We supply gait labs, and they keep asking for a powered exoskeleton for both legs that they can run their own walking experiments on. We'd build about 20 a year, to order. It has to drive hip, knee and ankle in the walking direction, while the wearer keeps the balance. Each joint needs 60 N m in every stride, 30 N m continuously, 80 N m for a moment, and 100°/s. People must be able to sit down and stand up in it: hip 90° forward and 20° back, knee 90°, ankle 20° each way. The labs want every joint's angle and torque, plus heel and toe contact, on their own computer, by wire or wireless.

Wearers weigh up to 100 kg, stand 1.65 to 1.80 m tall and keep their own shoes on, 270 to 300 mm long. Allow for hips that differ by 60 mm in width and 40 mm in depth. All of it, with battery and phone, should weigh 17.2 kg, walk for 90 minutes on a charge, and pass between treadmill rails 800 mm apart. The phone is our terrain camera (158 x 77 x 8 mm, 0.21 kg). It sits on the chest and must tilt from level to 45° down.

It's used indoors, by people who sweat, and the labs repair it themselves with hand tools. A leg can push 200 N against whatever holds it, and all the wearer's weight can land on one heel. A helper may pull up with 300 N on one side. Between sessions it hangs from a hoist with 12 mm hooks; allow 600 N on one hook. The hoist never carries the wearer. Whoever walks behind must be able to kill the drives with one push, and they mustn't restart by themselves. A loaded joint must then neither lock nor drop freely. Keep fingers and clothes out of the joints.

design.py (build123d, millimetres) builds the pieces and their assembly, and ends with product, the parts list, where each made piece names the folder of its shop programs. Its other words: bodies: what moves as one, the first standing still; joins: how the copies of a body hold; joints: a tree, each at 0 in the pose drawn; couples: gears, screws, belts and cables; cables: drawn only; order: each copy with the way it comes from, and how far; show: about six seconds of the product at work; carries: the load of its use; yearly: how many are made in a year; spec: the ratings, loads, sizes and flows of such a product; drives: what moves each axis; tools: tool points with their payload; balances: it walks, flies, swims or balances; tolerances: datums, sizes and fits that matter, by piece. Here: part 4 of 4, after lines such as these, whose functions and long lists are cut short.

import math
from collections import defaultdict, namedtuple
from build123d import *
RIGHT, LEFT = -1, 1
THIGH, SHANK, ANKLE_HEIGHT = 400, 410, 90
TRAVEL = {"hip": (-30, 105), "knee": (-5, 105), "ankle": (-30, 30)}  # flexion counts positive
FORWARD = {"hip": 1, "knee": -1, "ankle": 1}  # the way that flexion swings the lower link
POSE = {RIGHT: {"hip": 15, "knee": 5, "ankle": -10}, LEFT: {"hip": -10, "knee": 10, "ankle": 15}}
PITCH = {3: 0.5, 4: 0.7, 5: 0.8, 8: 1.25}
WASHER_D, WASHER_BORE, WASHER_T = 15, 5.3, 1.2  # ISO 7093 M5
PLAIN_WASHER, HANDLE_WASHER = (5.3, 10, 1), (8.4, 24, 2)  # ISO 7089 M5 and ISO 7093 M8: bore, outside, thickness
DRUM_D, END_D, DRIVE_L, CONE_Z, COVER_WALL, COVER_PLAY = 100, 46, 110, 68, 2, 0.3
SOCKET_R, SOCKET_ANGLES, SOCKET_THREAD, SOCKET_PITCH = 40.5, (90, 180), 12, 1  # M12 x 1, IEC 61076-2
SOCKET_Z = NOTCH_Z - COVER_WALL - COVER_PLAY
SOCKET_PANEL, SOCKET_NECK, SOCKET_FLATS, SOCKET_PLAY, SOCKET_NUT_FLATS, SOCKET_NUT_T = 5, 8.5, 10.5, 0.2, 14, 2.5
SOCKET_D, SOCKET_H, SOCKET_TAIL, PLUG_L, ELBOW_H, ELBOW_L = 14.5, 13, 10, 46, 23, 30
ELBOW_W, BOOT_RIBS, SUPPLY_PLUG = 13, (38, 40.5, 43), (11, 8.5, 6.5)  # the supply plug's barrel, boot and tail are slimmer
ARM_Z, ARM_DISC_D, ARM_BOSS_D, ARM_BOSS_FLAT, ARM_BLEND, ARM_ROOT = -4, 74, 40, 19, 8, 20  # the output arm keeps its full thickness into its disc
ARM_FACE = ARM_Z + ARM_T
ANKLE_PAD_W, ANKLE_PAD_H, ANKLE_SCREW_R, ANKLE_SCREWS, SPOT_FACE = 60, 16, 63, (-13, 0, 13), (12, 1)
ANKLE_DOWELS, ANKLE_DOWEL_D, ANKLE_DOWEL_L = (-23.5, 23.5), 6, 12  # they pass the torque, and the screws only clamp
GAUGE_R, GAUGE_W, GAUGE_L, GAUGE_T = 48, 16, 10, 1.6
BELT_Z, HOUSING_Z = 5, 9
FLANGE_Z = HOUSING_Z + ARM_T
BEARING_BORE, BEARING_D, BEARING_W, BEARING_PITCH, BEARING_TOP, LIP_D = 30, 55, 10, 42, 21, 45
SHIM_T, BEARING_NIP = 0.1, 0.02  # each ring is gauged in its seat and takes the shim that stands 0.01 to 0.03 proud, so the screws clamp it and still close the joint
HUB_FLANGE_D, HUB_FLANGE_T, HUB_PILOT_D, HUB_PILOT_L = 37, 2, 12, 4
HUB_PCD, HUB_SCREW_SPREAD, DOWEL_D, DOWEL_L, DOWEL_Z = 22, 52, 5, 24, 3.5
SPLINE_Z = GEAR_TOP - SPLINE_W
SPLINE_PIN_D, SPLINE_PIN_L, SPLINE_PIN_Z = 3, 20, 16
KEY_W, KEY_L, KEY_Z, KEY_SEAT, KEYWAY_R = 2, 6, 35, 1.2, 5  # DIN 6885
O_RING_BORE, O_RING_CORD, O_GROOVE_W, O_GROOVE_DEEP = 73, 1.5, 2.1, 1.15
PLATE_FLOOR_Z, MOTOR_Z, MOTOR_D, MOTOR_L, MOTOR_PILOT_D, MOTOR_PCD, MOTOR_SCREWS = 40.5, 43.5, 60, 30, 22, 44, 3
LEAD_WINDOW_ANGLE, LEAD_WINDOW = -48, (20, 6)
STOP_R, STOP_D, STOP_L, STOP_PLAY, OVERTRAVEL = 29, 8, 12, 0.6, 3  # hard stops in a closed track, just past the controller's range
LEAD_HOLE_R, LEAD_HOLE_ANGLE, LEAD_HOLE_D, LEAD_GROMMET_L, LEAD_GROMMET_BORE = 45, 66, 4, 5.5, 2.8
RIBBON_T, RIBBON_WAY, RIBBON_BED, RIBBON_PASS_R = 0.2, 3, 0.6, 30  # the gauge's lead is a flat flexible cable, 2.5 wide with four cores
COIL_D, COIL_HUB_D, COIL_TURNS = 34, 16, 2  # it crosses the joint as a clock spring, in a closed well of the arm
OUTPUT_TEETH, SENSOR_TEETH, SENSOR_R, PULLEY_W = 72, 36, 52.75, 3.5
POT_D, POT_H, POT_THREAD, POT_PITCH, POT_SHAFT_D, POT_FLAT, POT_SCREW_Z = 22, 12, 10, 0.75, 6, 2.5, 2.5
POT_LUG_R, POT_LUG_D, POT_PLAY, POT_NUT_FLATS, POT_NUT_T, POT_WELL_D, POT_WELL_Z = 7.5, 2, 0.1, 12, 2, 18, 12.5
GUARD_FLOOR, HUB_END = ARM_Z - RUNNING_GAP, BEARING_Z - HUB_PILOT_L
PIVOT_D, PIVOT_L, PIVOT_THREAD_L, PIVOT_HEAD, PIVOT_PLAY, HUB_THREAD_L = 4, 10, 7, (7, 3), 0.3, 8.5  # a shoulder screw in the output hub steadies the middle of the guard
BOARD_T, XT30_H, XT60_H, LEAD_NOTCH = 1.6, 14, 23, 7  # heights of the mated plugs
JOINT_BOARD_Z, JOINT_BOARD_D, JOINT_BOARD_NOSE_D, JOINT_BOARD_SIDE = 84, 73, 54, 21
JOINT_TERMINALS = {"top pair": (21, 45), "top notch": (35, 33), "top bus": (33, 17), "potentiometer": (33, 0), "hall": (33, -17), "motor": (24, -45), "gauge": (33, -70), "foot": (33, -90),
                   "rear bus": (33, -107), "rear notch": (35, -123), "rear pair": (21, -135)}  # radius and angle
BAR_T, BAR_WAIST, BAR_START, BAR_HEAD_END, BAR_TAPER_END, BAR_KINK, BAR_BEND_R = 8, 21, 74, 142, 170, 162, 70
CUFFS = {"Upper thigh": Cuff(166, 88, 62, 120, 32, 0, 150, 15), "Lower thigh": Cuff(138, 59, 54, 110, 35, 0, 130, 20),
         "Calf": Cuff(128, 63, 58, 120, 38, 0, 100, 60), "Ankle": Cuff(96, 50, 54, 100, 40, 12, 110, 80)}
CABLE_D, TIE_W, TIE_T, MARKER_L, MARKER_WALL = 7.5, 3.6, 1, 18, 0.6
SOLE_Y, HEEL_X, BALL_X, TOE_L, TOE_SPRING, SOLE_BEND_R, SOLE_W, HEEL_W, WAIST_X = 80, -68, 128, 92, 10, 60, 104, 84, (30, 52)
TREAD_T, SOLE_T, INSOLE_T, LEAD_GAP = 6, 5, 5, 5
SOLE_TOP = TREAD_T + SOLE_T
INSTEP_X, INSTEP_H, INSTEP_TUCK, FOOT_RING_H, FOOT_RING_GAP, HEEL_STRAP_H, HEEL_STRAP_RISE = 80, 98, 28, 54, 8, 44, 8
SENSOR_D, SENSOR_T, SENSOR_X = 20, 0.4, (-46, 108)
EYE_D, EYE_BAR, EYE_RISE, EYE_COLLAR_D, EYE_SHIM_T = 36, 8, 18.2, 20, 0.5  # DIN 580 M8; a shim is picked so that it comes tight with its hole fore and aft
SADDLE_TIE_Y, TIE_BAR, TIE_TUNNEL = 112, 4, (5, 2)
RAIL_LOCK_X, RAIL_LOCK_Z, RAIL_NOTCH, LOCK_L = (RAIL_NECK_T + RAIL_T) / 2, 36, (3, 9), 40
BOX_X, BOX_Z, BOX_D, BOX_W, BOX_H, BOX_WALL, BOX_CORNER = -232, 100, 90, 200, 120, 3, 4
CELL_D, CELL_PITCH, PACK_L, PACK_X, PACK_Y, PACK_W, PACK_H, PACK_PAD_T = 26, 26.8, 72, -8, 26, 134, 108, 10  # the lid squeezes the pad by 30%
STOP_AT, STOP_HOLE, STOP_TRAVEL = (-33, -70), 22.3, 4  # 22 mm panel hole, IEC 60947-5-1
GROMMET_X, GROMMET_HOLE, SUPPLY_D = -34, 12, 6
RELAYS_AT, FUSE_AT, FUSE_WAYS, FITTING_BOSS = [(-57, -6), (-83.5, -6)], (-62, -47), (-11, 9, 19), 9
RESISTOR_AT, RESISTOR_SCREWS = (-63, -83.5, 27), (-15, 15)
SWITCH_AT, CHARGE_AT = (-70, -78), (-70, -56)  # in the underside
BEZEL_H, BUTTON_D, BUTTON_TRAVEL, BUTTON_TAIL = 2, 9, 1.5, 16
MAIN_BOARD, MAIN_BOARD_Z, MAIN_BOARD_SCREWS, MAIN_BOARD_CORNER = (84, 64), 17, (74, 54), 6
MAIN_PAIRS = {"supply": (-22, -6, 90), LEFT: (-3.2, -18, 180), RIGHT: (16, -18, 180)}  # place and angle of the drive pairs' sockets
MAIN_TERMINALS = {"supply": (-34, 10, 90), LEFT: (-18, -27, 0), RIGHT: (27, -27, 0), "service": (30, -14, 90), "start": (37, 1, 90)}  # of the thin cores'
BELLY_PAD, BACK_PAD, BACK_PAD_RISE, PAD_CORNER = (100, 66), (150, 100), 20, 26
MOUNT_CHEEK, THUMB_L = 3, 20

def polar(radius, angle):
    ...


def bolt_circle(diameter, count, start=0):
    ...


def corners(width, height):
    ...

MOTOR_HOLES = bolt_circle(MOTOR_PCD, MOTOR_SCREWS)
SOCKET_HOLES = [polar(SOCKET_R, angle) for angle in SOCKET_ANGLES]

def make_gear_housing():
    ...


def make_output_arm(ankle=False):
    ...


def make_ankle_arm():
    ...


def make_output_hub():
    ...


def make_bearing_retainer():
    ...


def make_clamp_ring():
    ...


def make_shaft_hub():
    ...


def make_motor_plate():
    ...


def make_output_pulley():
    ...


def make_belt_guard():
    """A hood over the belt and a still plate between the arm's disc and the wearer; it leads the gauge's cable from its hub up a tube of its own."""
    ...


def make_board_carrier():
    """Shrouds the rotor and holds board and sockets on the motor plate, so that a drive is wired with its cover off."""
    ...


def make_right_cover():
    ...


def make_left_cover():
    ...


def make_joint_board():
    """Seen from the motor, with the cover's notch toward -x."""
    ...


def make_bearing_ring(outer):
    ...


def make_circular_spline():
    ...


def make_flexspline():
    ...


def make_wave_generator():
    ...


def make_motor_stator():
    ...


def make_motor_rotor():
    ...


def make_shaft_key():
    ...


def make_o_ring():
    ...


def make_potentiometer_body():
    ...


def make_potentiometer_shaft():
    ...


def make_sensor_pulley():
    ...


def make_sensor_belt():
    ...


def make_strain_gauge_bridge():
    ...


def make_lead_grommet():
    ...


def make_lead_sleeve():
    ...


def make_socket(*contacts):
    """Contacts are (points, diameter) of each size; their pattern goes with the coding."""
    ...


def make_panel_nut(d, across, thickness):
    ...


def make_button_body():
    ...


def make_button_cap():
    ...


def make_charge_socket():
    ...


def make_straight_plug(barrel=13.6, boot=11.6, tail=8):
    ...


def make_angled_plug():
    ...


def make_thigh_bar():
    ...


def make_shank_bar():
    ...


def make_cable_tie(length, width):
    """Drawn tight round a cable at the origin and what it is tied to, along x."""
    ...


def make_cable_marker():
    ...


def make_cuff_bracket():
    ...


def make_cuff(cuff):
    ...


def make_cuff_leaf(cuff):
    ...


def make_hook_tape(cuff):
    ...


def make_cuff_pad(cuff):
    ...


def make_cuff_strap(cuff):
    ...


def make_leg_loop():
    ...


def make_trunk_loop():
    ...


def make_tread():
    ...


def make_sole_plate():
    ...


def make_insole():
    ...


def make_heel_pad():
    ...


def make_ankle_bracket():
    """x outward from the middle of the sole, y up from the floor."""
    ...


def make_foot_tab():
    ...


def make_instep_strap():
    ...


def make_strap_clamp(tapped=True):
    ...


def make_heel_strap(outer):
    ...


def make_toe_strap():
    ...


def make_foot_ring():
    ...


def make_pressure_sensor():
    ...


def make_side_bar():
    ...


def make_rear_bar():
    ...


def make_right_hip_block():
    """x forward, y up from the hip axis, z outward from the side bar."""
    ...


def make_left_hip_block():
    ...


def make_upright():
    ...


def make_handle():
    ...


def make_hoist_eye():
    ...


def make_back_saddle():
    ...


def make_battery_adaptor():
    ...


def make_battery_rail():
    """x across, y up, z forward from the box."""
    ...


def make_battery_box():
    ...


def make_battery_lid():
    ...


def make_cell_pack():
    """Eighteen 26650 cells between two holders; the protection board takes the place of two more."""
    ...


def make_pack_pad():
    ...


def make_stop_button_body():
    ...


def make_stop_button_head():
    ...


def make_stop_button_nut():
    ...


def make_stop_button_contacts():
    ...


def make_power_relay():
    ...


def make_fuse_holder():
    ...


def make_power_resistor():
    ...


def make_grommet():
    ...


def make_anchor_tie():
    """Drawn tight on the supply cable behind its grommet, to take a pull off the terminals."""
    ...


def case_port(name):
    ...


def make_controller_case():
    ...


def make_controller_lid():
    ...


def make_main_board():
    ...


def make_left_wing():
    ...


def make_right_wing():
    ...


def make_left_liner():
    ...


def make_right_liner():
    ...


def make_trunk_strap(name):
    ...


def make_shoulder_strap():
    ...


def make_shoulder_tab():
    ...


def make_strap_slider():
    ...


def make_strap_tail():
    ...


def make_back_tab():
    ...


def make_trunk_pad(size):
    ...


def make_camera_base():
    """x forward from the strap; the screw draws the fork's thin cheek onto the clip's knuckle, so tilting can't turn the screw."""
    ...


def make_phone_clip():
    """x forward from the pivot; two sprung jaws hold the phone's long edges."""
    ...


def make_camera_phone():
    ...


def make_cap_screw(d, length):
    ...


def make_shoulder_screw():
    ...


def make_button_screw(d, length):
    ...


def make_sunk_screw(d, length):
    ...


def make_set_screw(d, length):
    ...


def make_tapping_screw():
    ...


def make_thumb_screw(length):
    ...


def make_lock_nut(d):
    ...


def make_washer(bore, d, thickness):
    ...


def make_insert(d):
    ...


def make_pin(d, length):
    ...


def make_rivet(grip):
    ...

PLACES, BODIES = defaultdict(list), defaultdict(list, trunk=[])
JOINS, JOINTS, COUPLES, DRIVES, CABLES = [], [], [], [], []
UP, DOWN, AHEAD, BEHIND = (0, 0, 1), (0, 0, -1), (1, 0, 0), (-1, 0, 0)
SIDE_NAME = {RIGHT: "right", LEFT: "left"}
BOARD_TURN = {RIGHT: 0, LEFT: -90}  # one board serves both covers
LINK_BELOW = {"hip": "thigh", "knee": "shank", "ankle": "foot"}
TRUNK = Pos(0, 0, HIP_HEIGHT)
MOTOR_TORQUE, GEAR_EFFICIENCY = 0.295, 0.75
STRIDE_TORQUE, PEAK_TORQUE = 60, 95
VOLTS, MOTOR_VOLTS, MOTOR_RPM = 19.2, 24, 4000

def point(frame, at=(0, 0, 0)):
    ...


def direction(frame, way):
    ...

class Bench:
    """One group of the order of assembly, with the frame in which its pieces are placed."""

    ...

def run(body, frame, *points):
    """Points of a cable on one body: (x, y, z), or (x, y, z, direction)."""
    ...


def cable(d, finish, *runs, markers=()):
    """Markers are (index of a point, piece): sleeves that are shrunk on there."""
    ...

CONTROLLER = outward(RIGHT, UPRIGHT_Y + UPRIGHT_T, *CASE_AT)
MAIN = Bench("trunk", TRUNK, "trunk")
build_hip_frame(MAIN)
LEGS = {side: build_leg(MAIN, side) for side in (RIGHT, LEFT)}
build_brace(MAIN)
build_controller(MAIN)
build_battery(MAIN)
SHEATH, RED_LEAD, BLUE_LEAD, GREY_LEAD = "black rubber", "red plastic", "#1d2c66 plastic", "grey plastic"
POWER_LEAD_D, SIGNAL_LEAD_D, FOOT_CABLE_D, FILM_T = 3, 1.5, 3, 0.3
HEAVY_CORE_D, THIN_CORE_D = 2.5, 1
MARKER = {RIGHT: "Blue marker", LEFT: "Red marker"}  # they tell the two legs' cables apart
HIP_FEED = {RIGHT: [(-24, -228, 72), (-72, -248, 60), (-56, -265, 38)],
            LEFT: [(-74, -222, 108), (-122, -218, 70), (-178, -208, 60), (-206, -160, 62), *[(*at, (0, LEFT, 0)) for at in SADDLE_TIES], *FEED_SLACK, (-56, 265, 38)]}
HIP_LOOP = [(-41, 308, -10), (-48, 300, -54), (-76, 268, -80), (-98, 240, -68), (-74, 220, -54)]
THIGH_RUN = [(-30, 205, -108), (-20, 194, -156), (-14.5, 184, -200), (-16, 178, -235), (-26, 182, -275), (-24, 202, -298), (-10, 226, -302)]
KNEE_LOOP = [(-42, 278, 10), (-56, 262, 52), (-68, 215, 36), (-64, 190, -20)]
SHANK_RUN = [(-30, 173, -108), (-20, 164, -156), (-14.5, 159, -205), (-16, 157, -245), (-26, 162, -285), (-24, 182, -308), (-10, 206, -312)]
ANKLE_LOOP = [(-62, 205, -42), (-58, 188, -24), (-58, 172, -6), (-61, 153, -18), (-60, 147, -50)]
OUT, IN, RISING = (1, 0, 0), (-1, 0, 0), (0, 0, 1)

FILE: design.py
def around(radius, angle, z, *way):
    """A cable's point in a drive; its way counts outward, round the axis, and along it."""
    return (*polar(radius, angle), z, *[Vector(*w).rotate(Axis.Z, angle) for w in way])


def circling(radius, start, end, z):
    steps = math.ceil(abs(end - start) / 40)
    return [around(radius, start + (end - start) * k / steps, z, (0, end - start, 0)) for k in range(steps + 1)]


def wire_drive(side, joint, upper, lower):
    """The leads under a drive's cover."""
    # Each is drawn as one strand to the mouth of its keyed socket, without its plug
    frame, turn, sense = LEGS[side][joint], BOARD_TURN[side], -side * FORWARD[joint]
    bearing = {name: angle + turn for name, (_, angle) in JOINT_TERMINALS.items()}
    lane, tail_z, flange_z = 38, SOCKET_Z - SOCKET_TAIL + 1, MOTOR_Z + 3

    def lead(d, finish, *points):
        cable(d, finish, run(upper, frame, *points))

    def plugged(name):
        return around(lane, bearing[name], JOINT_BOARD_Z - 9, RISING), around(JOINT_TERMINALS[name][0], bearing[name], JOINT_BOARD_Z - 3, IN)

    for angle, way, end in zip(SOCKET_ANGLES, (-1, 1), ("top", "rear")):
        start, clear = angle + turn + 6 * way, angle + turn + 34 * way
        if joint == "ankle" and way == -side:
            lead(SIGNAL_LEAD_D, GREY_LEAD, *circling(SOCKET_R, start, clear, tail_z), *circling(SOCKET_R + 3, clear + 20 * way, bearing["foot"] + 180 * (1 + way) - 16 * way, SOCKET_Z), *plugged("foot"))
            continue
        notch, top = bearing[f"{end} notch"], JOINT_BOARD_Z + XT30_H - 2
        lead(POWER_LEAD_D, RED_LEAD, *circling(SOCKET_R + 1, start, clear, tail_z), around(lane, notch, 66), around(34, notch, JOINT_BOARD_Z - 2),
             around(28, notch + way, top - 3), around(JOINT_TERMINALS[f"{end} pair"][0] + 2.5, notch + 6 * way, top, IN))
        lead(SIGNAL_LEAD_D, GREY_LEAD, *circling(SOCKET_R - 2, start, clear + 14 * way, tail_z), *plugged(f"{end} bus"))
    window = LEAD_WINDOW_ANGLE + turn
    lead(POWER_LEAD_D, BLUE_LEAD, around(MOTOR_D / 2, window - 6, flange_z, OUT), around(lane + 1, window - 2, 58, RISING), around(lane + 1, bearing["motor"], 69, RISING),
         around(28, bearing["motor"], JOINT_BOARD_Z - 4, IN), around(JOINT_TERMINALS["motor"][0], bearing["motor"], JOINT_BOARD_Z - 4, IN))
    lead(SIGNAL_LEAD_D, GREY_LEAD, around(MOTOR_D / 2, window + 10, flange_z, OUT), around(lane - 1, window + 14, flange_z + 8, RISING), *plugged("hall"))
    lead(SIGNAL_LEAD_D, GREY_LEAD, around(SENSOR_R - 0.75, 90, FLANGE_Z + POT_H + 2, IN), around(47.5, 90, FLANGE_Z + POT_H + 2, IN), around(42.5, 90, 36, RISING), around(41, 86, flange_z - 2),
         *circling(34, 72, bearing["potentiometer"] + 24, flange_z + 2), *plugged("potentiometer"))

    arm, bend = -90 + sense * POSE[side][joint], 1
    face_z, bed_z, coil_z, floor_z = ARM_FACE + RIBBON_T / 2, ARM_Z + RIBBON_BED - RIBBON_T / 2, ARM_Z / 2, GUARD_FLOOR - RIBBON_BED + RIBBON_T / 2
    wide, tight, wound = COIL_D / 2 - bend, COIL_HUB_D / 2 + bend, 360 * COIL_TURNS + LEAD_HOLE_ANGLE - arm
    coil = [around(wide + (tight - wide) * k / 24, arm + wound * k / 24, coil_z, (0, 1, 0)) for k in range(1, 24)]
    on_arm = [around(GAUGE_R - GAUGE_L / 2, arm, face_z, IN), around(RIBBON_PASS_R + bend, arm, face_z, IN), around(RIBBON_PASS_R, arm, face_z - bend, DOWN),
              around(RIBBON_PASS_R, arm, bed_z + bend, DOWN), around(RIBBON_PASS_R - bend, arm, bed_z, IN), around(COIL_D / 2, arm, bed_z, IN)]
    on_guard = [around(tight + 3, LEAD_HOLE_ANGLE, floor_z, OUT), around(LEAD_HOLE_R - bend, LEAD_HOLE_ANGLE, floor_z, OUT), around(LEAD_HOLE_R, LEAD_HOLE_ANGLE, floor_z + bend, RISING)]
    cable(RIBBON_T, GREY_LEAD, run(lower, frame, *on_arm, *coil[:12]),  # it is bonded into both beds, and only the coil moves
          run(upper, frame, *coil[12:], *on_guard, around(LEAD_HOLE_R, LEAD_HOLE_ANGLE, SPLINE_Z - 5, RISING),
              *circling(DRUM_D / 2 - COVER_WALL - 1, LEAD_HOLE_ANGLE - 8, bearing["gauge"] + 8, SPLINE_Z), around(DRUM_D / 2 - COVER_WALL - 1, bearing["gauge"], MOTOR_Z + 4, RISING), *plugged("gauge")))


def plug(piece, body, frame):
    """Plugs into the socket at this frame, and returns the end of its cable."""
    bench = Bench(piece, frame, body)
    bench.steps = MAIN.steps
    bench.put(piece, travel=10)
    return run(body, frame, (ELBOW_L, 0, ELBOW_H, AHEAD) if piece in ("Angled plug", "Signal plug") else (0, 0, PLUG_L, UP))


def arriving(end):
    (body, at, way), = end
    return [[body, at, [-v for v in way]]]


def wire_leg(side):
    frames = LEGS[side]
    thigh, shank, foot = (f"{SIDE_NAME[side]} {link}" for link in LINK_BELOW.values())
    carrier = {"hip": "trunk", "knee": thigh, "ankle": shank}

    def port(piece, joint, index, pointing=0):
        x, y = SOCKET_HOLES[index]
        return plug(piece, carrier[joint], frames[joint] * Pos(-side * x, y, SOCKET_Z) * Rot(0, 0, 90 - side * pointing))

    def flank(body, frame, points):
        return run(body, frame, *[(x, side * y, z) for x, y, z in points])

    def leg_cable(label, *runs):
        cable(CABLE_D, SHEATH, *runs, markers=[(1, MARKER[side]), (label, "White marker"), (-2, MARKER[side])])

    for joint, lower in zip(carrier, (thigh, shank, foot)):
        wire_drive(side, joint, carrier[joint], lower)
    start = plug("Straight plug" if side == RIGHT else "Angled plug", "trunk", TRUNK * CONTROLLER * case_port(side).location * Rot(0, 0, 180))
    leg_cable(-3, start, run("trunk", TRUNK, *HIP_FEED[side]), arriving(port("Angled plug", "hip", 0, 90)))
    leg_cable(-len(THIGH_RUN), port("Straight plug", "hip", 1), flank("trunk", TRUNK, HIP_LOOP), flank(thigh, frames["thigh"], THIGH_RUN), arriving(port("Angled plug", "knee", 0)))
    leg_cable(-len(SHANK_RUN), port("Straight plug", "knee", 1), flank(thigh, frames["thigh"] * Pos(0, 0, -THIGH), KNEE_LOOP), flank(shank, frames["shank"], SHANK_RUN),
              arriving(port("Angled plug", "ankle", 0)))

    gap, floor = (ANKLE_PAD_W + LEAD_GAP) / 2, SOLE_TOP + FOOT_CABLE_D / 2 + 0.2  # the leads are bedded in the sole's glue, which takes a pull off the sensors
    fork = (-gap - 3, 60, floor + 3)
    cable(FOOT_CABLE_D, SHEATH, port("Signal plug", "ankle", 1, 135), flank(shank, frames["shank"] * Pos(0, 0, -SHANK), ANKLE_LOOP),
          flank(foot, frames["sole"], [fork, (-gap, 38, floor), (-gap, 20, floor), (-gap, 0, floor)]))
    cable(SIGNAL_LEAD_D, SHEATH, flank(foot, frames["sole"], [fork, (-17, 54, floor - 1), (24, 54, floor - 1), (gap + 0.5, 47, floor), (gap, 34, floor), (gap, 0, floor)]))
    for x in SENSOR_X:
        tail = (x - math.copysign(SENSOR_D / 2, x), math.copysign(gap, x))
        cable(FILM_T, GREY_LEAD, run(foot, frames["sole"], *[(end, 0, SOLE_TOP + SENSOR_T / 2) for end in tail]))


def wire_controller():
    """Each socket's tails end in keyed plugs on the board."""
    def tail(port, d, finish, at, height):
        start = run("trunk", TRUNK * CONTROLLER * case_port(port).location, (0, 0, -(BUTTON_TAIL if port == "start" else SOCKET_TAIL), DOWN))
        cable(d, finish, start, run("trunk", TRUNK * CONTROLLER, (*at[:2], MAIN_BOARD_Z + BOARD_T + height, *at[2:])))

    for port, (x, y, _) in MAIN_TERMINALS.items():
        tail(port, SIGNAL_LEAD_D, GREY_LEAD, (x, y, DOWN), 4.5)
    for port, (x, y, _) in MAIN_PAIRS.items():
        way = -case_port(port).z_dir
        half, height = (4, XT60_H) if port == "supply" else (2.6, XT30_H)
        tail(port, POWER_LEAD_D, RED_LEAD, (x - half * way.X, y - half * way.Y, way), height - 2)


def wire_battery():
    box = TRUNK * Pos(BOX_X, 0, BOX_Z)
    to_right, to_left, boss = (0, RIGHT, 0), (0, LEFT, 0), -BOX_WALL - FITTING_BOSS
    outlet = (GROMMET_X, 9 - BOX_W / 2, 0, to_left)
    cable(SUPPLY_D, BLUE_LEAD, arriving(run("trunk", box, outlet)), run("trunk", box, (GROMMET_X, -10 - BOX_W / 2, 0, to_right)),
          run("trunk", TRUNK, (-238, -156, 76), (-226, -172, 14), (-214, -198, -12), (-196, -224, 26), (-180, -236, 116), (-150, -226, 170)),
          arriving(plug("Supply plug", "trunk", TRUNK * CONTROLLER * case_port("supply").location)))

    def relay(y, z):
        """Common, normally open, normally closed, and the coil's plus and minus."""
        return [(boss - 34, y + 8 * u, z - 19 + 7 * v, BEHIND) for u, v in ((1, -1), (-1, -1), (0, 0), (1, 1), (-1, 1))]

    plus, minus = ((x, PACK_Y - PACK_W / 2, z, to_right) for x, z in ((-66, -18), (-62, 4)))
    fuse_bar = (boss - 20, FUSE_AT[0] - FUSE_WAYS[0], FUSE_AT[1] - 3, BEHIND)
    drive_fuse, charge_fuse, logic_fuse = ((boss - 20, FUSE_AT[0] - way, FUSE_AT[1] + 3, BEHIND) for way in FUSE_WAYS)
    (main_in, main_out, _, *main_coil), (rail, arm_in, brake_out, *arm_coil) = (relay(*at) for at in RELAYS_AT)
    main_stop, arm_stop = ([(STOP_AT[0] + 14 * u, STOP_AT[1] + 5 * v, BOX_H / 2 - 47, DOWN) for u in (-1, 1)] for v in (1, -1))
    brake, precharge = ([(RESISTOR_AT[0] - 7, RESISTOR_AT[1] + 12.5, RESISTOR_AT[2] + v * z, to_left) for z in (2.5, 7.5)] for v in (-1, 1))
    switch, charge = ([(x + 3 * u, y, BUTTON_TAIL - BOX_H / 2, UP) for u in (1, -1)] for x, y in (SWITCH_AT, CHARGE_AT))
    heavy = [(RED_LEAD, plus, (-60, -50, -38), fuse_bar),
             (RED_LEAD, drive_fuse, (-46, -50, -44), (-54, -49, -38), main_in),
             (RED_LEAD, main_out, (-58, -78, -32), arm_in),
             (RED_LEAD, rail, (-60, -72, -20), (-46, -74, -4), outlet),
             (SHEATH, minus, (-48, -64, 1), outlet),
             (RED_LEAD, brake_out, (-68, -68, -8), brake[1]),
             (SHEATH, brake[0], minus),
             (RED_LEAD, main_in, (-74, -52, -8), (-74, -54, 22), precharge[1]),
             (RED_LEAD, precharge[0], (-76, -60, 16), (-72, -62, -14), main_out)]  # all that the 30 A fuse guards
    charging = [(RED_LEAD, charge_fuse, (-50, -68, -42), (-60, -60, -36), charge[0]),
                (SHEATH, charge[1], (-72, -56, -10), minus)]
    thin = [(RED_LEAD, logic_fuse, (-50, -81, -42), (-60, -80, -36), switch[0]),
            (RED_LEAD, switch[1], (-66, -80, -10), (-46, -80, -2), outlet),
            (RED_LEAD, switch[1], (-68, -76, -12), (-52, -75, 2), arm_stop[0]),
            (RED_LEAD, arm_stop[0], (-47, -70, 7), main_stop[0]),
            (GREY_LEAD, main_stop[1], (-28, -60, -2), (-50, -52, -5), (-54, -50, -13), main_coil[0]),
            (GREY_LEAD, arm_stop[1], (-28, -72, -2), (-50, -70, -5), (-54, -73, -13), arm_coil[0]),
            (GREY_LEAD, arm_stop[1], (-26, -78, 2), outlet),
            (GREY_LEAD, main_coil[1], (-53, -66, -11), (-44, -72, -3), outlet),
            (GREY_LEAD, arm_coil[1], (-53, -88, -11), (-44, -80, -3), outlet)]
    for d, leads in ((HEAVY_CORE_D, heavy), (SIGNAL_LEAD_D, charging), (THIN_CORE_D, thin)):  # in the battery
        for finish, *points, end in leads:
            cable(d, finish, run("trunk", box, *points), arriving(run("trunk", box, end)))


for leg in (RIGHT, LEFT):
    wire_leg(leg)
wire_controller()
wire_battery()


def copies(piece, shape):
    return [place * shape for place in PLACES[piece]]


if __name__ == "__main__":
    assembly = Compound(children=[
        *copies("Gear housing", make_gear_housing()),  # Gear housing
        *copies("Output arm", make_output_arm()),  # Output arm
        *copies("Ankle arm", make_ankle_arm()),  # Ankle arm
        *copies("Output hub", make_output_hub()),  # Output hub
        *copies("Bearing retainer", make_bearing_retainer()),  # Bearing retainer
        *copies("Motor plate", make_motor_plate()),  # Motor plate
        *copies("Clamp ring", make_clamp_ring()),  # Clamp ring
        *copies("Shaft hub", make_shaft_hub()),  # Shaft hub
        *copies("Output pulley", make_output_pulley()),  # Output pulley
        *copies("Belt guard", make_belt_guard()),  # Belt guard
        *copies("Right drive cover", make_right_cover()),  # Right drive cover
        *copies("Left drive cover", make_left_cover()),  # Left drive cover
        *copies("Joint board", make_joint_board()),  # Joint board
        *copies("Board carrier", make_board_carrier()),  # Board carrier
        *copies("Thigh bar", make_thigh_bar()),  # Thigh bar
        *copies("Shank bar", make_shank_bar()),  # Shank bar
        *copies("Cuff bracket", make_cuff_bracket()),  # Cuff bracket
        *copies("Upper thigh cuff", make_cuff(CUFFS["Upper thigh"])),  # Upper thigh cuff
        *copies("Upper thigh leaf", make_cuff_leaf(CUFFS["Upper thigh"])),  # Upper thigh leaf
        *copies("Upper thigh hook tape", make_hook_tape(CUFFS["Upper thigh"])),  # Upper thigh hook tape
        *copies("Upper thigh pad", make_cuff_pad(CUFFS["Upper thigh"])),  # Upper thigh pad
        *copies("Upper thigh strap", make_cuff_strap(CUFFS["Upper thigh"])),  # Upper thigh strap
        *copies("Lower thigh cuff", make_cuff(CUFFS["Lower thigh"])),  # Lower thigh cuff
        *copies("Lower thigh leaf", make_cuff_leaf(CUFFS["Lower thigh"])),  # Lower thigh leaf
        *copies("Lower thigh hook tape", make_hook_tape(CUFFS["Lower thigh"])),  # Lower thigh hook tape
        *copies("Lower thigh pad", make_cuff_pad(CUFFS["Lower thigh"])),  # Lower thigh pad
        *copies("Lower thigh strap", make_cuff_strap(CUFFS["Lower thigh"])),  # Lower thigh strap
        *copies("Calf cuff", make_cuff(CUFFS["Calf"])),  # Calf cuff
        *copies("Calf leaf", make_cuff_leaf(CUFFS["Calf"])),  # Calf leaf
        *copies("Calf hook tape", make_hook_tape(CUFFS["Calf"])),  # Calf hook tape
        *copies("Calf pad", make_cuff_pad(CUFFS["Calf"])),  # Calf pad
        *copies("Calf strap", make_cuff_strap(CUFFS["Calf"])),  # Calf strap
        *copies("Ankle cuff", make_cuff(CUFFS["Ankle"])),  # Ankle cuff
        *copies("Ankle leaf", make_cuff_leaf(CUFFS["Ankle"])),  # Ankle leaf
        *copies("Ankle hook tape", make_hook_tape(CUFFS["Ankle"])),  # Ankle hook tape
        *copies("Ankle pad", make_cuff_pad(CUFFS["Ankle"])),  # Ankle pad
        *copies("Ankle strap", make_cuff_strap(CUFFS["Ankle"])),  # Ankle strap
        *copies("Leg strap loop", make_leg_loop()),  # Leg strap loop
        *copies("Trunk strap loop", make_trunk_loop()),  # Trunk strap loop
        *copies("Ankle bracket", make_ankle_bracket()),  # Ankle bracket
        *copies("Sole plate", make_sole_plate()),  # Sole plate
        *copies("Tread", make_tread()),  # Tread
        *copies("Insole", make_insole()),  # Insole
        *copies("Heel pad", make_heel_pad()),  # Heel pad
        *copies("Foot ring", make_foot_ring()),  # Foot ring
        *copies("Foot tab", make_foot_tab()),  # Foot tab
        *copies("Instep strap", make_instep_strap()),  # Instep strap
        *copies("Strap clamp", make_strap_clamp()),  # Strap clamp
        *copies("Inner heel strap", make_heel_strap(outer=False)),  # Inner heel strap
        *copies("Outer heel strap", make_heel_strap(outer=True)),  # Outer heel strap
        *copies("Toe strap", make_toe_strap()),  # Toe strap
        *copies("Rear bar", make_rear_bar()),  # Rear bar
        *copies("Side bar", make_side_bar()),  # Side bar
        *copies("Right hip block", make_right_hip_block()),  # Right hip block
        *copies("Left hip block", make_left_hip_block()),  # Left hip block
        *copies("Upright", make_upright()),  # Upright
        *copies("Handle", make_handle()),  # Handle
        *copies("Back saddle", make_back_saddle()),  # Back saddle
        *copies("Battery adaptor", make_battery_adaptor()),  # Battery adaptor
        *copies("Battery rail", make_battery_rail()),  # Battery rail
        *copies("Battery box", make_battery_box()),  # Battery box
        *copies("Battery lid", make_battery_lid()),  # Battery lid
        *copies("Pack pad", make_pack_pad()),  # Pack pad
        *copies("Controller case", make_controller_case()),  # Controller case
        *copies("Controller lid", make_controller_lid()),  # Controller lid
        *copies("Main board", make_main_board()),  # Main board
        *copies("Right wing", make_right_wing()),  # Right wing
        *copies("Right liner", make_right_liner()),  # Right liner
        *copies("Left wing", make_left_wing()),  # Left wing
        *copies("Left liner", make_left_liner()),  # Left liner
        *copies("Chest strap", make_trunk_strap("Chest")),  # Chest strap
        *copies("Belly strap", make_trunk_strap("Belly")),  # Belly strap
        *copies("Upper back strap", make_trunk_strap("Upper back")),  # Upper back strap
        *copies("Lower back strap", make_trunk_strap("Lower back")),  # Lower back strap
        *copies("Shoulder strap", make_shoulder_strap()),  # Shoulder strap
        *copies("Shoulder tab", make_shoulder_tab()),  # Shoulder tab
        *copies("Strap tail", make_strap_tail()),  # Strap tail
        *copies("Belly pad", make_trunk_pad(BELLY_PAD)),  # Belly pad
        *copies("Back pad", make_trunk_pad(BACK_PAD)),  # Back pad
        *copies("Back tab", make_back_tab()),  # Back tab
        *copies("Camera base", make_camera_base()),  # Camera base
        *copies("Output bearing outer ring", make_bearing_ring(outer=True)),  # Output bearing outer ring
        *copies("Output bearing inner ring", make_bearing_ring(outer=False)),  # Output bearing inner ring
        *copies("Housing O-ring", make_o_ring()),  # Housing O-ring
        *copies("Circular spline", make_circular_spline()),  # Circular spline
        *copies("Flexspline", make_flexspline()),  # Flexspline
        *copies("Wave generator", make_wave_generator()),  # Wave generator
        *copies("Motor stator", make_motor_stator()),  # Motor stator
        *copies("Motor rotor", make_motor_rotor()),  # Motor rotor
        *copies("Potentiometer body", make_potentiometer_body()),  # Potentiometer body
        *copies("Potentiometer shaft", make_potentiometer_shaft()),  # Potentiometer shaft
        *copies("Potentiometer nut", make_panel_nut(POT_THREAD, POT_NUT_FLATS, POT_NUT_T)),  # Potentiometer nut

        *copies("Sensor pulley", make_sensor_pulley()),  # Sensor pulley
        *copies("Sensor belt", make_sensor_belt()),  # Sensor belt
        *copies("Strain gauge bridge", make_strain_gauge_bridge()),  # Strain gauge bridge
        *copies("Lead grommet", make_lead_grommet()),  # Lead grommet
        *copies("Lead sleeve", make_lead_sleeve()),  # Lead sleeve
        *copies("Shoulder screw", make_shoulder_screw()),  # Shoulder screw
        *copies("Socket", make_socket((bolt_circle(6, 5), 1.5))),  # Socket
        *copies("Signal socket", make_socket((bolt_circle(5, 4, 45), 1))),  # Signal socket
        *copies("Supply socket", make_socket((bolt_circle(5, 2), 2.5), (corners(2.5, 7), 0.8))),  # Supply socket
        *copies("Socket nut", make_panel_nut(SOCKET_THREAD, SOCKET_NUT_FLATS, SOCKET_NUT_T)),  # Socket nut
        *copies("Supply plug", make_straight_plug(*SUPPLY_PLUG)),  # Supply plug
        *copies("Signal plug", make_angled_plug()),  # Signal plug
        *copies("Straight plug", make_straight_plug()),  # Straight plug
        *copies("Angled plug", make_angled_plug()),  # Angled plug
        *copies("Cable tie", make_cable_tie(BAR_WAIST, BAR_T)),  # Cable tie
        *copies("Saddle tie", make_cable_tie(TIE_BAR, CABLE_D)),  # Saddle tie
        *copies("Strap slider", make_strap_slider()),  # Strap slider
        *copies("Blue marker", make_cable_marker()),  # Blue marker
        *copies("Red marker", make_cable_marker()),  # Red marker
        *copies("White marker", make_cable_marker()),  # White marker
        *copies("Anchor tie", make_anchor_tie()),  # Anchor tie
        *copies("Pressure sensor", make_pressure_sensor()),  # Pressure sensor
        *copies("Hoist eye", make_hoist_eye()),  # Hoist eye
        *copies("Cell pack", make_cell_pack()),  # Cell pack
        *copies("Stop button body", make_stop_button_body()),  # Stop button body
        *copies("Stop button head", make_stop_button_head()),  # Stop button head
        *copies("Stop button nut", make_stop_button_nut()),  # Stop button nut
        *copies("Stop button contacts", make_stop_button_contacts()),  # Stop button contacts
        *copies("Power relay", make_power_relay()),  # Power relay
        *copies("Fuse holder", make_fuse_holder()),  # Fuse holder
        *copies("Power resistor", make_power_resistor()),  # Power resistor
        *copies("Charge socket", make_charge_socket()),  # Charge socket
        *copies("Power switch body", make_button_body()),  # Power switch body
        *copies("Power switch cap", make_button_cap()),  # Power switch cap
        *copies("Start button body", make_button_body()),  # Start button body
        *copies("Start button cap", make_button_cap()),  # Start button cap
        *copies("Grommet", make_grommet()),  # Grommet
        *copies("Phone clip", make_phone_clip()),  # Phone clip
        *copies("Camera phone", make_camera_phone()),  # Camera phone
        *copies("Thumb screw", make_thumb_screw(THUMB_L)),  # Thumb screw
        *copies("Battery lock screw", make_thumb_screw(LOCK_L)),  # Battery lock screw
        *copies("Tapping screw", make_tapping_screw()),  # Tapping screw
        *copies("Dowel pin", make_pin(DOWEL_D, DOWEL_L)),  # Dowel pin
        *copies("Stop pin", make_pin(STOP_D, STOP_L)),  # Stop pin
        *copies("Ankle dowel", make_pin(ANKLE_DOWEL_D, ANKLE_DOWEL_L)),  # Ankle dowel
        *copies("Spline pin", make_pin(SPLINE_PIN_D, SPLINE_PIN_L)),  # Spline pin
        *copies("Shaft key", make_shaft_key()),  # Shaft key
        *copies("Wide washer", make_washer(WASHER_BORE, WASHER_D, WASHER_T)),  # Wide washer
        *copies("Washer M5", make_washer(*PLAIN_WASHER)),  # Washer M5
        *copies("Handle washer", make_washer(*HANDLE_WASHER)),  # Handle washer
        *copies("Outer ring shim", make_washer(LIP_D, BEARING_D - 0.1, SHIM_T)),  # Outer ring shim
        *copies("Inner ring shim", make_washer(BEARING_BORE + 0.1, HUB_FLANGE_D, SHIM_T)),  # Inner ring shim
        *copies("Eye shim", make_washer(8.2, EYE_COLLAR_D, EYE_SHIM_T)),  # Eye shim
        *copies("Button screw M3x8", make_button_screw(3, 8)),  # Button screw M3x8
        *copies("Button screw M4x10", make_button_screw(4, 10)),  # Button screw M4x10
        *copies("Button screw M4x12", make_button_screw(4, 12)),  # Button screw M4x12
        *copies("Button screw M4x14", make_button_screw(4, 14)),  # Button screw M4x14
        *copies("Button screw M4x20", make_button_screw(4, 20)),  # Button screw M4x20
        *copies("Button screw M5x6", make_button_screw(5, 6)),  # Button screw M5x6
        *copies("Button screw M5x10", make_button_screw(5, 10)),  # Button screw M5x10
        *copies("Button screw M5x16", make_button_screw(5, 16)),  # Button screw M5x16
        *copies("Button screw M5x25", make_button_screw(5, 25)),  # Button screw M5x25
        *copies("Cap screw M3x10", make_cap_screw(3, 10)),  # Cap screw M3x10
        *copies("Cap screw M3x16", make_cap_screw(3, 16)),  # Cap screw M3x16
        *copies("Cap screw M3x20", make_cap_screw(3, 20)),  # Cap screw M3x20
        *copies("Cap screw M5x10", make_cap_screw(5, 10)),  # Cap screw M5x10
        *copies("Cap screw M5x35", make_cap_screw(5, 35)),  # Cap screw M5x35
        *copies("Cap screw M8x90", make_cap_screw(8, 90)),  # Cap screw M8x90
        *copies("Countersunk screw M3x8", make_sunk_screw(3, 8)),  # Countersunk screw M3x8
        *copies("Countersunk screw M4x30", make_sunk_screw(4, 30)),  # Countersunk screw M4x30
        *copies("Countersunk screw M5x12", make_sunk_screw(5, 12)),  # Countersunk screw M5x12
        *copies("Set screw M3x5", make_set_screw(3, 5)),  # Set screw M3x5
        *copies("Rivet 4x5", make_rivet(5)),  # Rivet 4x5
        *copies("Rivet 4x5.5", make_rivet(5.5)),  # Rivet 4x5.5
        *copies("Rivet 4x6", make_rivet(6)),  # Rivet 4x6
        *copies("Rivet 4x9", make_rivet(9)),  # Rivet 4x9
        *copies("Lock nut M5", make_lock_nut(5)),  # Lock nut M5
        *copies("Lock nut M8", make_lock_nut(8)),  # Lock nut M8
        *copies("Insert M3", make_insert(3)),  # Insert M3
        *copies("Insert M4", make_insert(4)),  # Insert M4
    ])


# ======== Product
FRAME_ALLOY, STAINLESS = "aluminium 7075-T6", "stainless steel 304"
BLACK_METAL, GREY_METAL = "#1b1c1e anodised aluminium", "#3c3d3c anodised aluminium"
BLACK_PLASTIC, BLACK_SOFT, PALE_PLASTIC = "#18191b plastic", "black rubber", "#d6d4ca plastic"
MADE = {
    "Gear housing": (FRAME_ALLOY, BLACK_METAL),
    "Output arm": (FRAME_ALLOY, BLACK_METAL),
    "Ankle arm": ("titanium 6Al-4V", "grey steel"),
    "Output hub": (FRAME_ALLOY, "aluminium"),
    "Bearing retainer": (FRAME_ALLOY, "aluminium"),
    "Motor plate": (FRAME_ALLOY, "aluminium"),
    "Clamp ring": ("stainless steel 303", "stainless steel"),
    "Shaft hub": ("stainless steel 303", "stainless steel"),
    "Output pulley": ("resin", "grey plastic"),
    "Belt guard": ("PA12", BLACK_PLASTIC),
    "Right drive cover": ("PA12", BLACK_PLASTIC),
    "Left drive cover": ("PA12", BLACK_PLASTIC),
    "Joint board": ("FR4", "green plastic"),
    "Thigh bar": (FRAME_ALLOY, BLACK_METAL),
    "Shank bar": (FRAME_ALLOY, BLACK_METAL),
    "Cuff bracket": (FRAME_ALLOY, "aluminium"),
    "Upper thigh cuff": (FRAME_ALLOY, GREY_METAL),
    "Upper thigh pad": ("foam", BLACK_SOFT),
    "Upper thigh strap": ("fabric", BLACK_SOFT),
    "Lower thigh cuff": (FRAME_ALLOY, GREY_METAL),
    "Lower thigh pad": ("foam", BLACK_SOFT),
    "Lower thigh strap": ("fabric", BLACK_SOFT),
    "Calf cuff": (FRAME_ALLOY, GREY_METAL),
    "Calf pad": ("foam", BLACK_SOFT),
    "Calf strap": ("fabric", BLACK_SOFT),
    "Ankle cuff": (FRAME_ALLOY, GREY_METAL),
    "Ankle pad": ("foam", BLACK_SOFT),
    "Ankle strap": ("fabric", BLACK_SOFT),
    "Leg strap loop": (STAINLESS, "stainless steel"),
    "Trunk strap loop": (STAINLESS, "stainless steel"),
    "Ankle bracket": (STAINLESS, "stainless steel"),
    "Sole plate": (FRAME_ALLOY, BLACK_METAL),
    "Tread": ("rubber", BLACK_SOFT),
    "Insole": ("rubber", BLACK_SOFT),
    "Heel pad": ("rubber", BLACK_SOFT),
    "Foot ring": (STAINLESS, "stainless steel"),
    "Foot tab": ("fabric", BLACK_SOFT),
    "Instep strap": ("fabric", BLACK_SOFT),
    "Strap clamp": (STAINLESS, "stainless steel"),
    "Inner heel strap": ("fabric", BLACK_SOFT),
    "Outer heel strap": ("fabric", BLACK_SOFT),
    "Toe strap": ("fabric", BLACK_SOFT),
    "Rear bar": (FRAME_ALLOY, "aluminium"),
    "Side bar": (FRAME_ALLOY, "aluminium"),
    "Right hip block": (FRAME_ALLOY, BLACK_METAL),
    "Left hip block": (FRAME_ALLOY, BLACK_METAL),
    "Upright": (FRAME_ALLOY, BLACK_METAL),
    "Handle": ("aluminium 6061-T6", BLACK_METAL),
    "Back saddle": ("PA12", "#e8dfc4 plastic"),
    "Battery adaptor": ("PA12", BLACK_PLASTIC),
    "Battery rail": (FRAME_ALLOY, "aluminium"),
    "Battery box": ("PA12", PALE_PLASTIC),
    "Battery lid": ("PA12", PALE_PLASTIC),
    "Pack pad": ("foam", BLACK_SOFT),
    "Controller case": ("PA12", BLACK_PLASTIC),
    "Controller lid": ("PA12", BLACK_PLASTIC),
    "Main board": ("FR4", "green plastic"),
    "Right wing": ("PA12", "#2e282e plastic"),
    "Right liner": ("foam", "#9aa3ad plastic"),
    "Left wing": ("PA12", "#2e282e plastic"),
    "Left liner": ("foam", "#9aa3ad plastic"),
    "Chest strap": ("fabric", BLACK_SOFT),
    "Belly strap": ("fabric", BLACK_SOFT),
    "Upper back strap": ("fabric", BLACK_SOFT),
    "Lower back strap": ("fabric", BLACK_SOFT),
    "Strap tail": ("fabric", BLACK_SOFT),
    "Belly pad": ("foam", BLACK_SOFT),
    "Camera base": ("PA12", BLACK_PLASTIC),
    "Board carrier": ("PA12", BLACK_PLASTIC),
    **{f"{name} leaf": ("PP", "#3c3d3c plastic") for name in CUFFS},
    **{f"{name} hook tape": ("fabric", BLACK_SOFT) for name in CUFFS},
    "Shoulder strap": ("fabric", BLACK_SOFT),
    "Shoulder tab": ("fabric", BLACK_SOFT),
    "Back pad": ("foam", BLACK_SOFT),
    "Back tab": ("fabric", BLACK_SOFT),
}
STANDARD = {
    "Button screw M3x8": ("ISO7380 M3x8", "stainless steel"),
    "Button screw M4x10": ("ISO7380 M4x10", "stainless steel"),
    "Button screw M4x12": ("ISO7380 M4x12", "stainless steel"),
    "Button screw M4x14": ("ISO7380 M4x14", "stainless steel"),
    "Button screw M4x20": ("ISO7380 M4x20", "stainless steel"),
    "Button screw M5x6": ("ISO7380 M5x6", "stainless steel"),
    "Button screw M5x10": ("ISO7380 M5x10", "stainless steel"),
    "Button screw M5x16": ("ISO7380 M5x16", "stainless steel"),
    "Button screw M5x25": ("ISO7380 M5x25", "stainless steel"),
    "Cap screw M3x10": ("ISO4762 M3x10", "blackened steel"),
    "Cap screw M3x16": ("ISO4762 M3x16", "blackened steel"),
    "Cap screw M3x20": ("ISO4762 M3x20", "blackened steel"),
    "Cap screw M5x10": ("ISO4762 M5x10", "stainless steel"),
    "Cap screw M5x35": ("ISO4762 M5x35", "zinc steel"),
    "Cap screw M8x90": ("ISO4762 M8x90", "stainless steel"),
    "Countersunk screw M3x8": ("ISO10642 M3x8", "blackened steel"),
    "Countersunk screw M4x30": ("ISO10642 M4x30", "blackened steel"),
    "Countersunk screw M5x12": ("ISO10642 M5x12", "stainless steel"),
    "Set screw M3x5": ("ISO4026 M3x5", "blackened steel"),
    "Rivet 4x5": ("RIVET 4x5", "blackened steel"),
    "Rivet 4x5.5": ("RIVET 4x5.5", "blackened steel"),
    "Rivet 4x6": ("RIVET 4x6", "blackened steel"),
    "Rivet 4x9": ("RIVET 4x9", "blackened steel"),
    "Washer M5": ("ISO7089 M5", "zinc steel"),
    "Lock nut M5": ("ISO7040 M5", "stainless steel"),
    "Lock nut M8": ("ISO7040 M8", "stainless steel"),
    "Insert M3": ("INSERT M3x6", "brass"),
    "Insert M4": ("INSERT M4x6", "brass"),
    "Tapping screw": ("TAPPING 2.9x9.5", "zinc steel"),
    "Housing O-ring": (f"ORING {O_RING_BORE}x{O_RING_CORD}", BLACK_SOFT),
}
BEARING = "crossed roller bearing 30 x 55 x 10, sealed, 8.36 kN"
REDUCER = "strain wave reducer, short cup component set 20, 160 to 1"
MOTOR = f"flat brushless outer-rotor motor {MOTOR_D} x {MOTOR_L} mm, 24 V 100 W, {MOTOR_TORQUE} N m at 5.4 A, 0.95 N m peak, 4000 rpm, keyed shaft, Hall sensors, two ball bearings"
POTENTIOMETER = "precision potentiometer 22 mm, 10k, 340 degrees, 0.25% linearity, with locating lug"
STOP_BUTTON = "emergency stop switch for a 22 mm hole, flat 40 mm head on a 36 mm collar, latching, turn to release, 2 NC, 24 V 3 A"
POWER_SWITCH = "push button switch for a 12 mm hole, flush, latching on and off, 36 V 2 A"
START_BUTTON = "push button switch for a 12 mm hole, flush, momentary, normally open, 36 V 2 A"


def bought(name, material, finish, grams, *threads, **more):
    return {"bought": name, "material": material, "finish": finish, "grams": grams, **({"threads": list(threads)} if threads else {}), **more}


def thread(male, d, pitch, start, end):
    return {"male": male, "d": d, "pitch": pitch, "from": list(start), "to": list(end)}


def axial(male, d, pitch, z0, z1, at=(0, 0)):
    return thread(male, d, pitch, (*at, z0), (*at, z1))


def posture(right, left, seconds):
    return {"move": {f"{SIDE_NAME[side]} {joint}": angle - POSE[side][joint] for side, angles in ((RIGHT, right), (LEFT, left)) for joint, angle in zip(TRAVEL, angles)}, "seconds": seconds}


PLUG_THREAD = axial(True, SOCKET_THREAD, SOCKET_PITCH, 5.5, SOCKET_H)
NECK_THREAD, SOCKET_BORE_THREAD = axial(True, SOCKET_THREAD, SOCKET_PITCH, -SOCKET_NECK, 0), axial(False, SOCKET_THREAD, SOCKET_PITCH, 5, SOCKET_H)
WEARER_LEG = [("Upper thigh cuff", "thigh", 0, -170, 10), ("Calf cuff", "shank", 0, -180, 4.6), ("Sole plate", "foot", INSTEP_X / 2, SOLE_TOP - ANKLE_HEIGHT, 2)]  # centre and kg, for a wearer of 100 kg
STRIKE, PUSH_OFF, STANCE, SWING, HIGH_STEP = tuple(POSE[RIGHT].values()), tuple(POSE[LEFT].values()), (13, 26, 13), (35, 65, 20), (75, 90, 10)

product = {
    "name": "Lower-body powered exoskeleton",
    "yearly": 20,
    "pieces": {
        **{name: {"folder": name.lower().replace(" ", "_"), "material": material, "finish": finish} for name, (material, finish) in MADE.items()},
        **{name: {"bought": size, "finish": finish} for name, (size, finish) in STANDARD.items()},
        "Output bearing outer ring": bought(BEARING, "bearing steel", "ground steel", 71),
        "Output bearing inner ring": bought(BEARING, "bearing steel", "ground steel", 49),
        "Circular spline": bought(REDUCER, "cast iron", "grey steel", 72),
        "Flexspline": bought(REDUCER, "alloy steel", "bright steel", 22),
        "Wave generator": bought(REDUCER, "bearing steel", "bright steel", 50),
        "Motor stator": bought(MOTOR, "electrical steel", "copper", 255, *[axial(False, 3, PITCH[3], 0, 6, at) for at in MOTOR_HOLES]),
        "Motor rotor": bought(MOTOR, "steel", "bright steel", 165),
        "Potentiometer body": bought(POTENTIOMETER, "aluminium", "blue plastic", 14, axial(True, POT_THREAD, POT_PITCH, HOUSING_Z + 1, FLANGE_Z)),
        "Potentiometer shaft": bought(POTENTIOMETER, "stainless steel", "stainless steel", 4),
        "Sensor pulley": bought("timing pulley GT2, 36 teeth, 3 mm belt, bore 6", "aluminium 6061", "aluminium", 5.5, thread(False, 3, PITCH[3], (0, POT_SHAFT_D / 2, POT_SCREW_Z), (0, 7.5, POT_SCREW_Z))),
        "Sensor belt": bought("timing belt round-tooth 2 mm, 3 wide, endless, 216 long, 108 teeth", "rubber", BLACK_SOFT, 0.8, flexible=True),
        "Strain gauge bridge": bought("foil strain gauges, full bridge of four 350 ohm, under resin", "resin", "white plastic", 0.4),
        "Lead grommet": bought("sleeve grommet for a 4 mm hole, bore 2.8", "silicone", BLACK_SOFT, 0.05),
        "Lead sleeve": bought("silicone sleeving for a 4 mm hole, bore 2.8, cut to length", "silicone", BLACK_SOFT, 0.06),
        "Shoulder screw": bought(f"socket shoulder screw {PIVOT_D} x {PIVOT_L}, M3", "alloy steel", "blackened steel", 2.1, axial(True, 3, PITCH[3], 0, -PIVOT_THREAD_L)),
        "Stop pin": bought(f"hardened dowel pin ISO8734 {STOP_D} x {STOP_L}", "bearing steel", "ground steel", 4.7),
        "Ankle dowel": bought(f"hardened dowel pin ISO8734 {ANKLE_DOWEL_D} x {ANKLE_DOWEL_L}, stainless C1", "stainless steel", "stainless steel", 2.6),
        "Outer ring shim": bought(f"shim ring {LIP_D} x {BEARING_D}, picked from 0.06 to 0.22 in steps of 0.02", "spring steel", "bright steel", 0.6),
        "Inner ring shim": bought(f"shim ring {BEARING_BORE} x {HUB_FLANGE_D}, picked from 0.06 to 0.22 in steps of 0.02", "spring steel", "bright steel", 0.3),
        "Dowel pin": bought(f"hardened dowel pin ISO8734 {DOWEL_D} x {DOWEL_L}", "bearing steel", "ground steel", 3.7),
        "Spline pin": bought(f"hardened dowel pin ISO8734 {SPLINE_PIN_D} x {SPLINE_PIN_L}", "bearing steel", "ground steel", 1.1),
        "Shaft key": bought(f"parallel key DIN6885 A {KEY_W} x {KEY_W} x {KEY_L}", "steel C45", "bright steel", 0.2),
        "Wide washer": bought("wide washer ISO7093 M5", "stainless steel", "stainless steel", 1.5),
        "Handle washer": bought("wide washer ISO7093 M8", "stainless steel", "stainless steel", 6.2),
        "Potentiometer nut": bought("panel nut M10 x 0.75, 12 across flats", "brass, nickel plated", "nickel", 0.8, axial(False, POT_THREAD, POT_PITCH, -POT_NUT_T, 0)),
        # Battery, leg and signal ports have three codings, and no plug fits another's socket. All are slimmer than most of their rating, and mount by M12 x 1
        "Socket": bought("circular connector M12 L, 5 pins, panel socket, 63 V, 16 A, on leads with XT30 and JST GH plugs", "brass, nickel plated", "nickel", 14, NECK_THREAD, SOCKET_BORE_THREAD),
        "Signal socket": bought("circular connector M12 A, 4 pins, panel socket, 60 V, 4 A, on leads with a JST plug", "brass, nickel plated", "nickel", 13, NECK_THREAD, SOCKET_BORE_THREAD),
        "Supply socket": bought("hybrid battery connector, 2 x 30 A and 4 x 2 A, 48 V, keyed panel inlet with pins, on leads with XT60 and JST GH plugs", "brass, nickel plated", "nickel", 16,
                                NECK_THREAD, SOCKET_BORE_THREAD),
        "Socket nut": bought("panel nut M12 x 1, 14 across flats", "brass, nickel plated", "nickel", 1.3, axial(False, SOCKET_THREAD, SOCKET_PITCH, -SOCKET_NUT_T, 0)),
        "Supply plug": bought("moulded hybrid battery plug, 2 x 30 A and 4 x 2 A, 48 V, straight, with shrouded female contacts", "pa66", BLACK_PLASTIC, 14, PLUG_THREAD),
        "Signal plug": bought("moulded cable plug M12 A, 4 pins, angled, 60 V, 4 A", "pa66", BLACK_PLASTIC, 13, PLUG_THREAD),
        "Straight plug": bought("moulded cable plug M12 L, 5 pins, straight, 63 V, 16 A", "pa66", BLACK_PLASTIC, 12, PLUG_THREAD),
        "Angled plug": bought("moulded cable plug M12 L, 5 pins, angled, 63 V, 16 A", "pa66", BLACK_PLASTIC, 14, PLUG_THREAD),
        "Cable tie": bought("cable tie 3.6 x 140, nylon, 180 N", "nylon", BLACK_PLASTIC, 0.4, flexible=True),
        "Saddle tie": bought("cable tie 3.6 x 100, nylon, 180 N", "nylon", BLACK_PLASTIC, 0.3, flexible=True),
        "Strap slider": bought("ladder-lock slider clip for 25 mm webbing", "acetal", BLACK_PLASTIC, 2.5),
        "Anchor tie": bought("cable tie 3.6 x 100, nylon, 180 N", "nylon", BLACK_PLASTIC, 0.2, flexible=True),
        **{f"{name} marker": bought(f"heat-shrink marker sleeve 9.5 x {MARKER_L}, {name.lower()}", "polyolefin", f"{colour} plastic", 0.3, flexible=True)
           for name, colour in (("Blue", "#3f6fc4"), ("Red", "#e0483a"), ("White", "#e8e8e4"))},
        "Pressure sensor": bought("force sensing resistor film, 20 mm, 5 V", "PET", "grey plastic", 0.3),
        "Hoist eye": bought("eye bolt DIN580 M8, 140 kg, stainless A2", "stainless steel", "stainless steel", 47, axial(True, 8, PITCH[8], -13, 0)),
        "Eye shim": bought(f"shim washer 8 x {EYE_COLLAR_D}, picked from 0.2 to 0.85 in steps of 0.05", "stainless steel", "stainless steel", 1),
        "Cell pack": bought("LiFePO4 battery pack 6S3P 26650, 19.2 V 10.8 Ah, 60 A peak, with protection board and thermistor", "lithium cells", "blue plastic", 1750),
        "Stop button body": bought(STOP_BUTTON, "pa6", "#e0b81e plastic", 14, axial(True, 22, 1.5, -13, -0.5)),
        "Stop button head": bought(STOP_BUTTON, "pa6", "#c8301e plastic", 14),
        "Stop button nut": bought(STOP_BUTTON, "pa6", "grey plastic", 4, axial(False, 22, 1.5, -BOX_WALL - 6, -BOX_WALL)),
        "Stop button contacts": bought(STOP_BUTTON, "pa6", "grey plastic", 28),
        "Power relay": bought("power relay 70 A, changeover, 24 V coil with diode, pulls in at 15 V, with bracket", "pa6", BLACK_PLASTIC, 38),
        "Fuse holder": bought("mini blade fuse holder, three ways on one input, with 30 A, 5 A and 2 A fuses, 32 V", "pa6", BLACK_PLASTIC, 15),
        "Power resistor": bought("twin power resistor SOT-227, 1.5 ohm and 47 ohm, 500 J a pulse", "copper", BLACK_PLASTIC, 28),
        "Charge socket": bought("DC jack 5.5 x 2.5 for a 12 mm hole, 24 V 5 A", "brass, nickel plated", "nickel", 7, NECK_THREAD),
        "Power switch body": bought(POWER_SWITCH, "brass, nickel plated", "nickel", 7, NECK_THREAD),
        "Power switch cap": bought(POWER_SWITCH, "brass, nickel plated", "nickel", 1.5),
        "Start button body": bought(START_BUTTON, "brass, nickel plated", "nickel", 7, NECK_THREAD),
        "Start button cap": bought(START_BUTTON, "brass, nickel plated", "nickel", 1.5),
        "Grommet": bought("strain relief grommet for a 12 mm hole, 3 mm panel, 6 mm cable", "rubber", "#9a9a94 plastic", 2),
        "Phone clip": bought("spring clip for a phone, 60 to 85 mm, with tilt knuckle", "ABS", BLACK_PLASTIC, 22),
        "Camera phone": bought("camera phone 158 x 77 x 8 with its own cell, 1280 x 720 at 30 Hz", "glass", BLACK_PLASTIC, 208),
        "Thumb screw": bought(f"knurled thumb screw DIN464 M4 x {THUMB_L}", "steel", "blackened steel", 9, axial(True, 4, PITCH[4], -THUMB_L, 0)),
        "Battery lock screw": bought(f"knurled thumb screw DIN464 M4 x {LOCK_L}", "steel", "blackened steel", 11, axial(True, 4, PITCH[4], -LOCK_L, 0)),
    },
    "bodies": dict(BODIES),
    "joins": JOINS,  # the pressed inserts are knurled and set hot
    "joints": JOINTS,  # leg lengths, hip width and hip depth are set with a key, and stand screwed tight for one wearer
    "tolerances": {"together": [["Ankle arm", "Ankle bracket"]]},  # their dowel holes, with the three screws tight
    "couples": COUPLES,
    "drives": DRIVES,
    "balances": True,  # it walks, but it is the wearer who keeps the balance; empty, it hangs from its eyes
    "tools": [{"on": f"{piece}-{k}", "at": point(LEGS[side][link], (x, side * SOLE_Y, z)), "payload_kg": kg} for k, side in enumerate(LEGS, 1) for piece, link, x, z, kg in WEARER_LEG],
    "carries": [{"on": ["Ankle bracket-1"], "newtons": 1000}],  # the wearer on one heel
    # Supply rails
    #   drives 19.2 V, 30 A: cell pack, 30 A fuse, main relay, arming relay, blue cable (2.5 mm2), main board, a 15 A fuse for each leg, its cables (1.5 mm2, 16 A); 5 A walking
    #     a motor's phases take 5.4 A at rated torque, 9 A at 60 N m and 14.5 A at peak, and its supply that times the duty: 15 A a leg with all joints
    #     at rated torque and full speed, 23 A in all to stand up at 60 N m; the controller slows the joints before a leg passes 15 A
    #   logic 19.2 V, 0.5 A: cell pack, 2 A fuse, power switch, blue cable, main board, fifth core of the leg cables; each board makes its own 5 V and 3.3 V
    #   charging 21.9 V, 3 A: charge socket, 5 A fuse, cell pack, whatever the switch, the relays and the stop button do
    # Blue cable: thin-wall drive pair, and four cores of 0.25 mm2 in its gaps for logic, stop signal and the returns of both relay coils; switched off or unplugged, the coils take nothing and the drive pair is dead
    # Stop button: one NC contact feeds each coil, so either cuts the drives and leaves the logic on; it also clears a latch on the main board, which only the start button sets
    # Start button: the latch closes the arming relay, the rail fills through 47 ohm across the main relay, and that closes at 90%; a rail that rises too soon shows a welded contact
    # The dropped arming relay empties the rail through 1.5 ohm. Outside 14.3 to 23.8 V, or when told to, each joint board shorts its own motor's phases:
    #   after a stop, a blown fuse or a pulled plug a joint under 60 N m sinks at about 11 degrees a second, and under 40 with no battery; one that drops out stops the rest over the bus
    # The main board measures both rails, and sounds its buzzer when the battery runs low
    # Leg cables: drive pair, logic core and CAN pair; controller to hip, hip to knee, knee to ankle; one bus for each leg
    # Each joint board: three half bridges to the motor's phases; inputs for its Hall sensors, potentiometer and strain gauge bridge
    # Heel and toe sensors: foot cable to the rear socket of the ankle drive. There are no brakes or fans; the phone has its own cell
    "cables": CABLES,
    "order": MAIN.steps,
    "show": [posture(STANCE, SWING, 0.8), posture(PUSH_OFF, STRIKE, 0.8), posture(SWING, STANCE, 0.8), posture(STRIKE, PUSH_OFF, 0.8),
             posture(STANCE, HIGH_STEP, 1.2), posture(PUSH_OFF, STRIKE, 1.2), posture(HIGH_STEP, STANCE, 1.2), posture(STRIKE, PUSH_OFF, 1.2)],
    "spec": {"grams": 17200, "volts": VOLTS,
             "loads": [*[{"joint": f"right {joint}", "newton_metres": STRIDE_TORQUE} for joint in TRAVEL],
                       {"on": "Upper thigh cuff-1", "newtons": 200, "way": direction(LEGS[RIGHT]["thigh"], BEHIND)},
                       {"on": "Handle-1", "newtons": 300, "way": list(UP)}, {"on": "Hoist eye-1", "newtons": 600, "way": list(UP)}]},
}
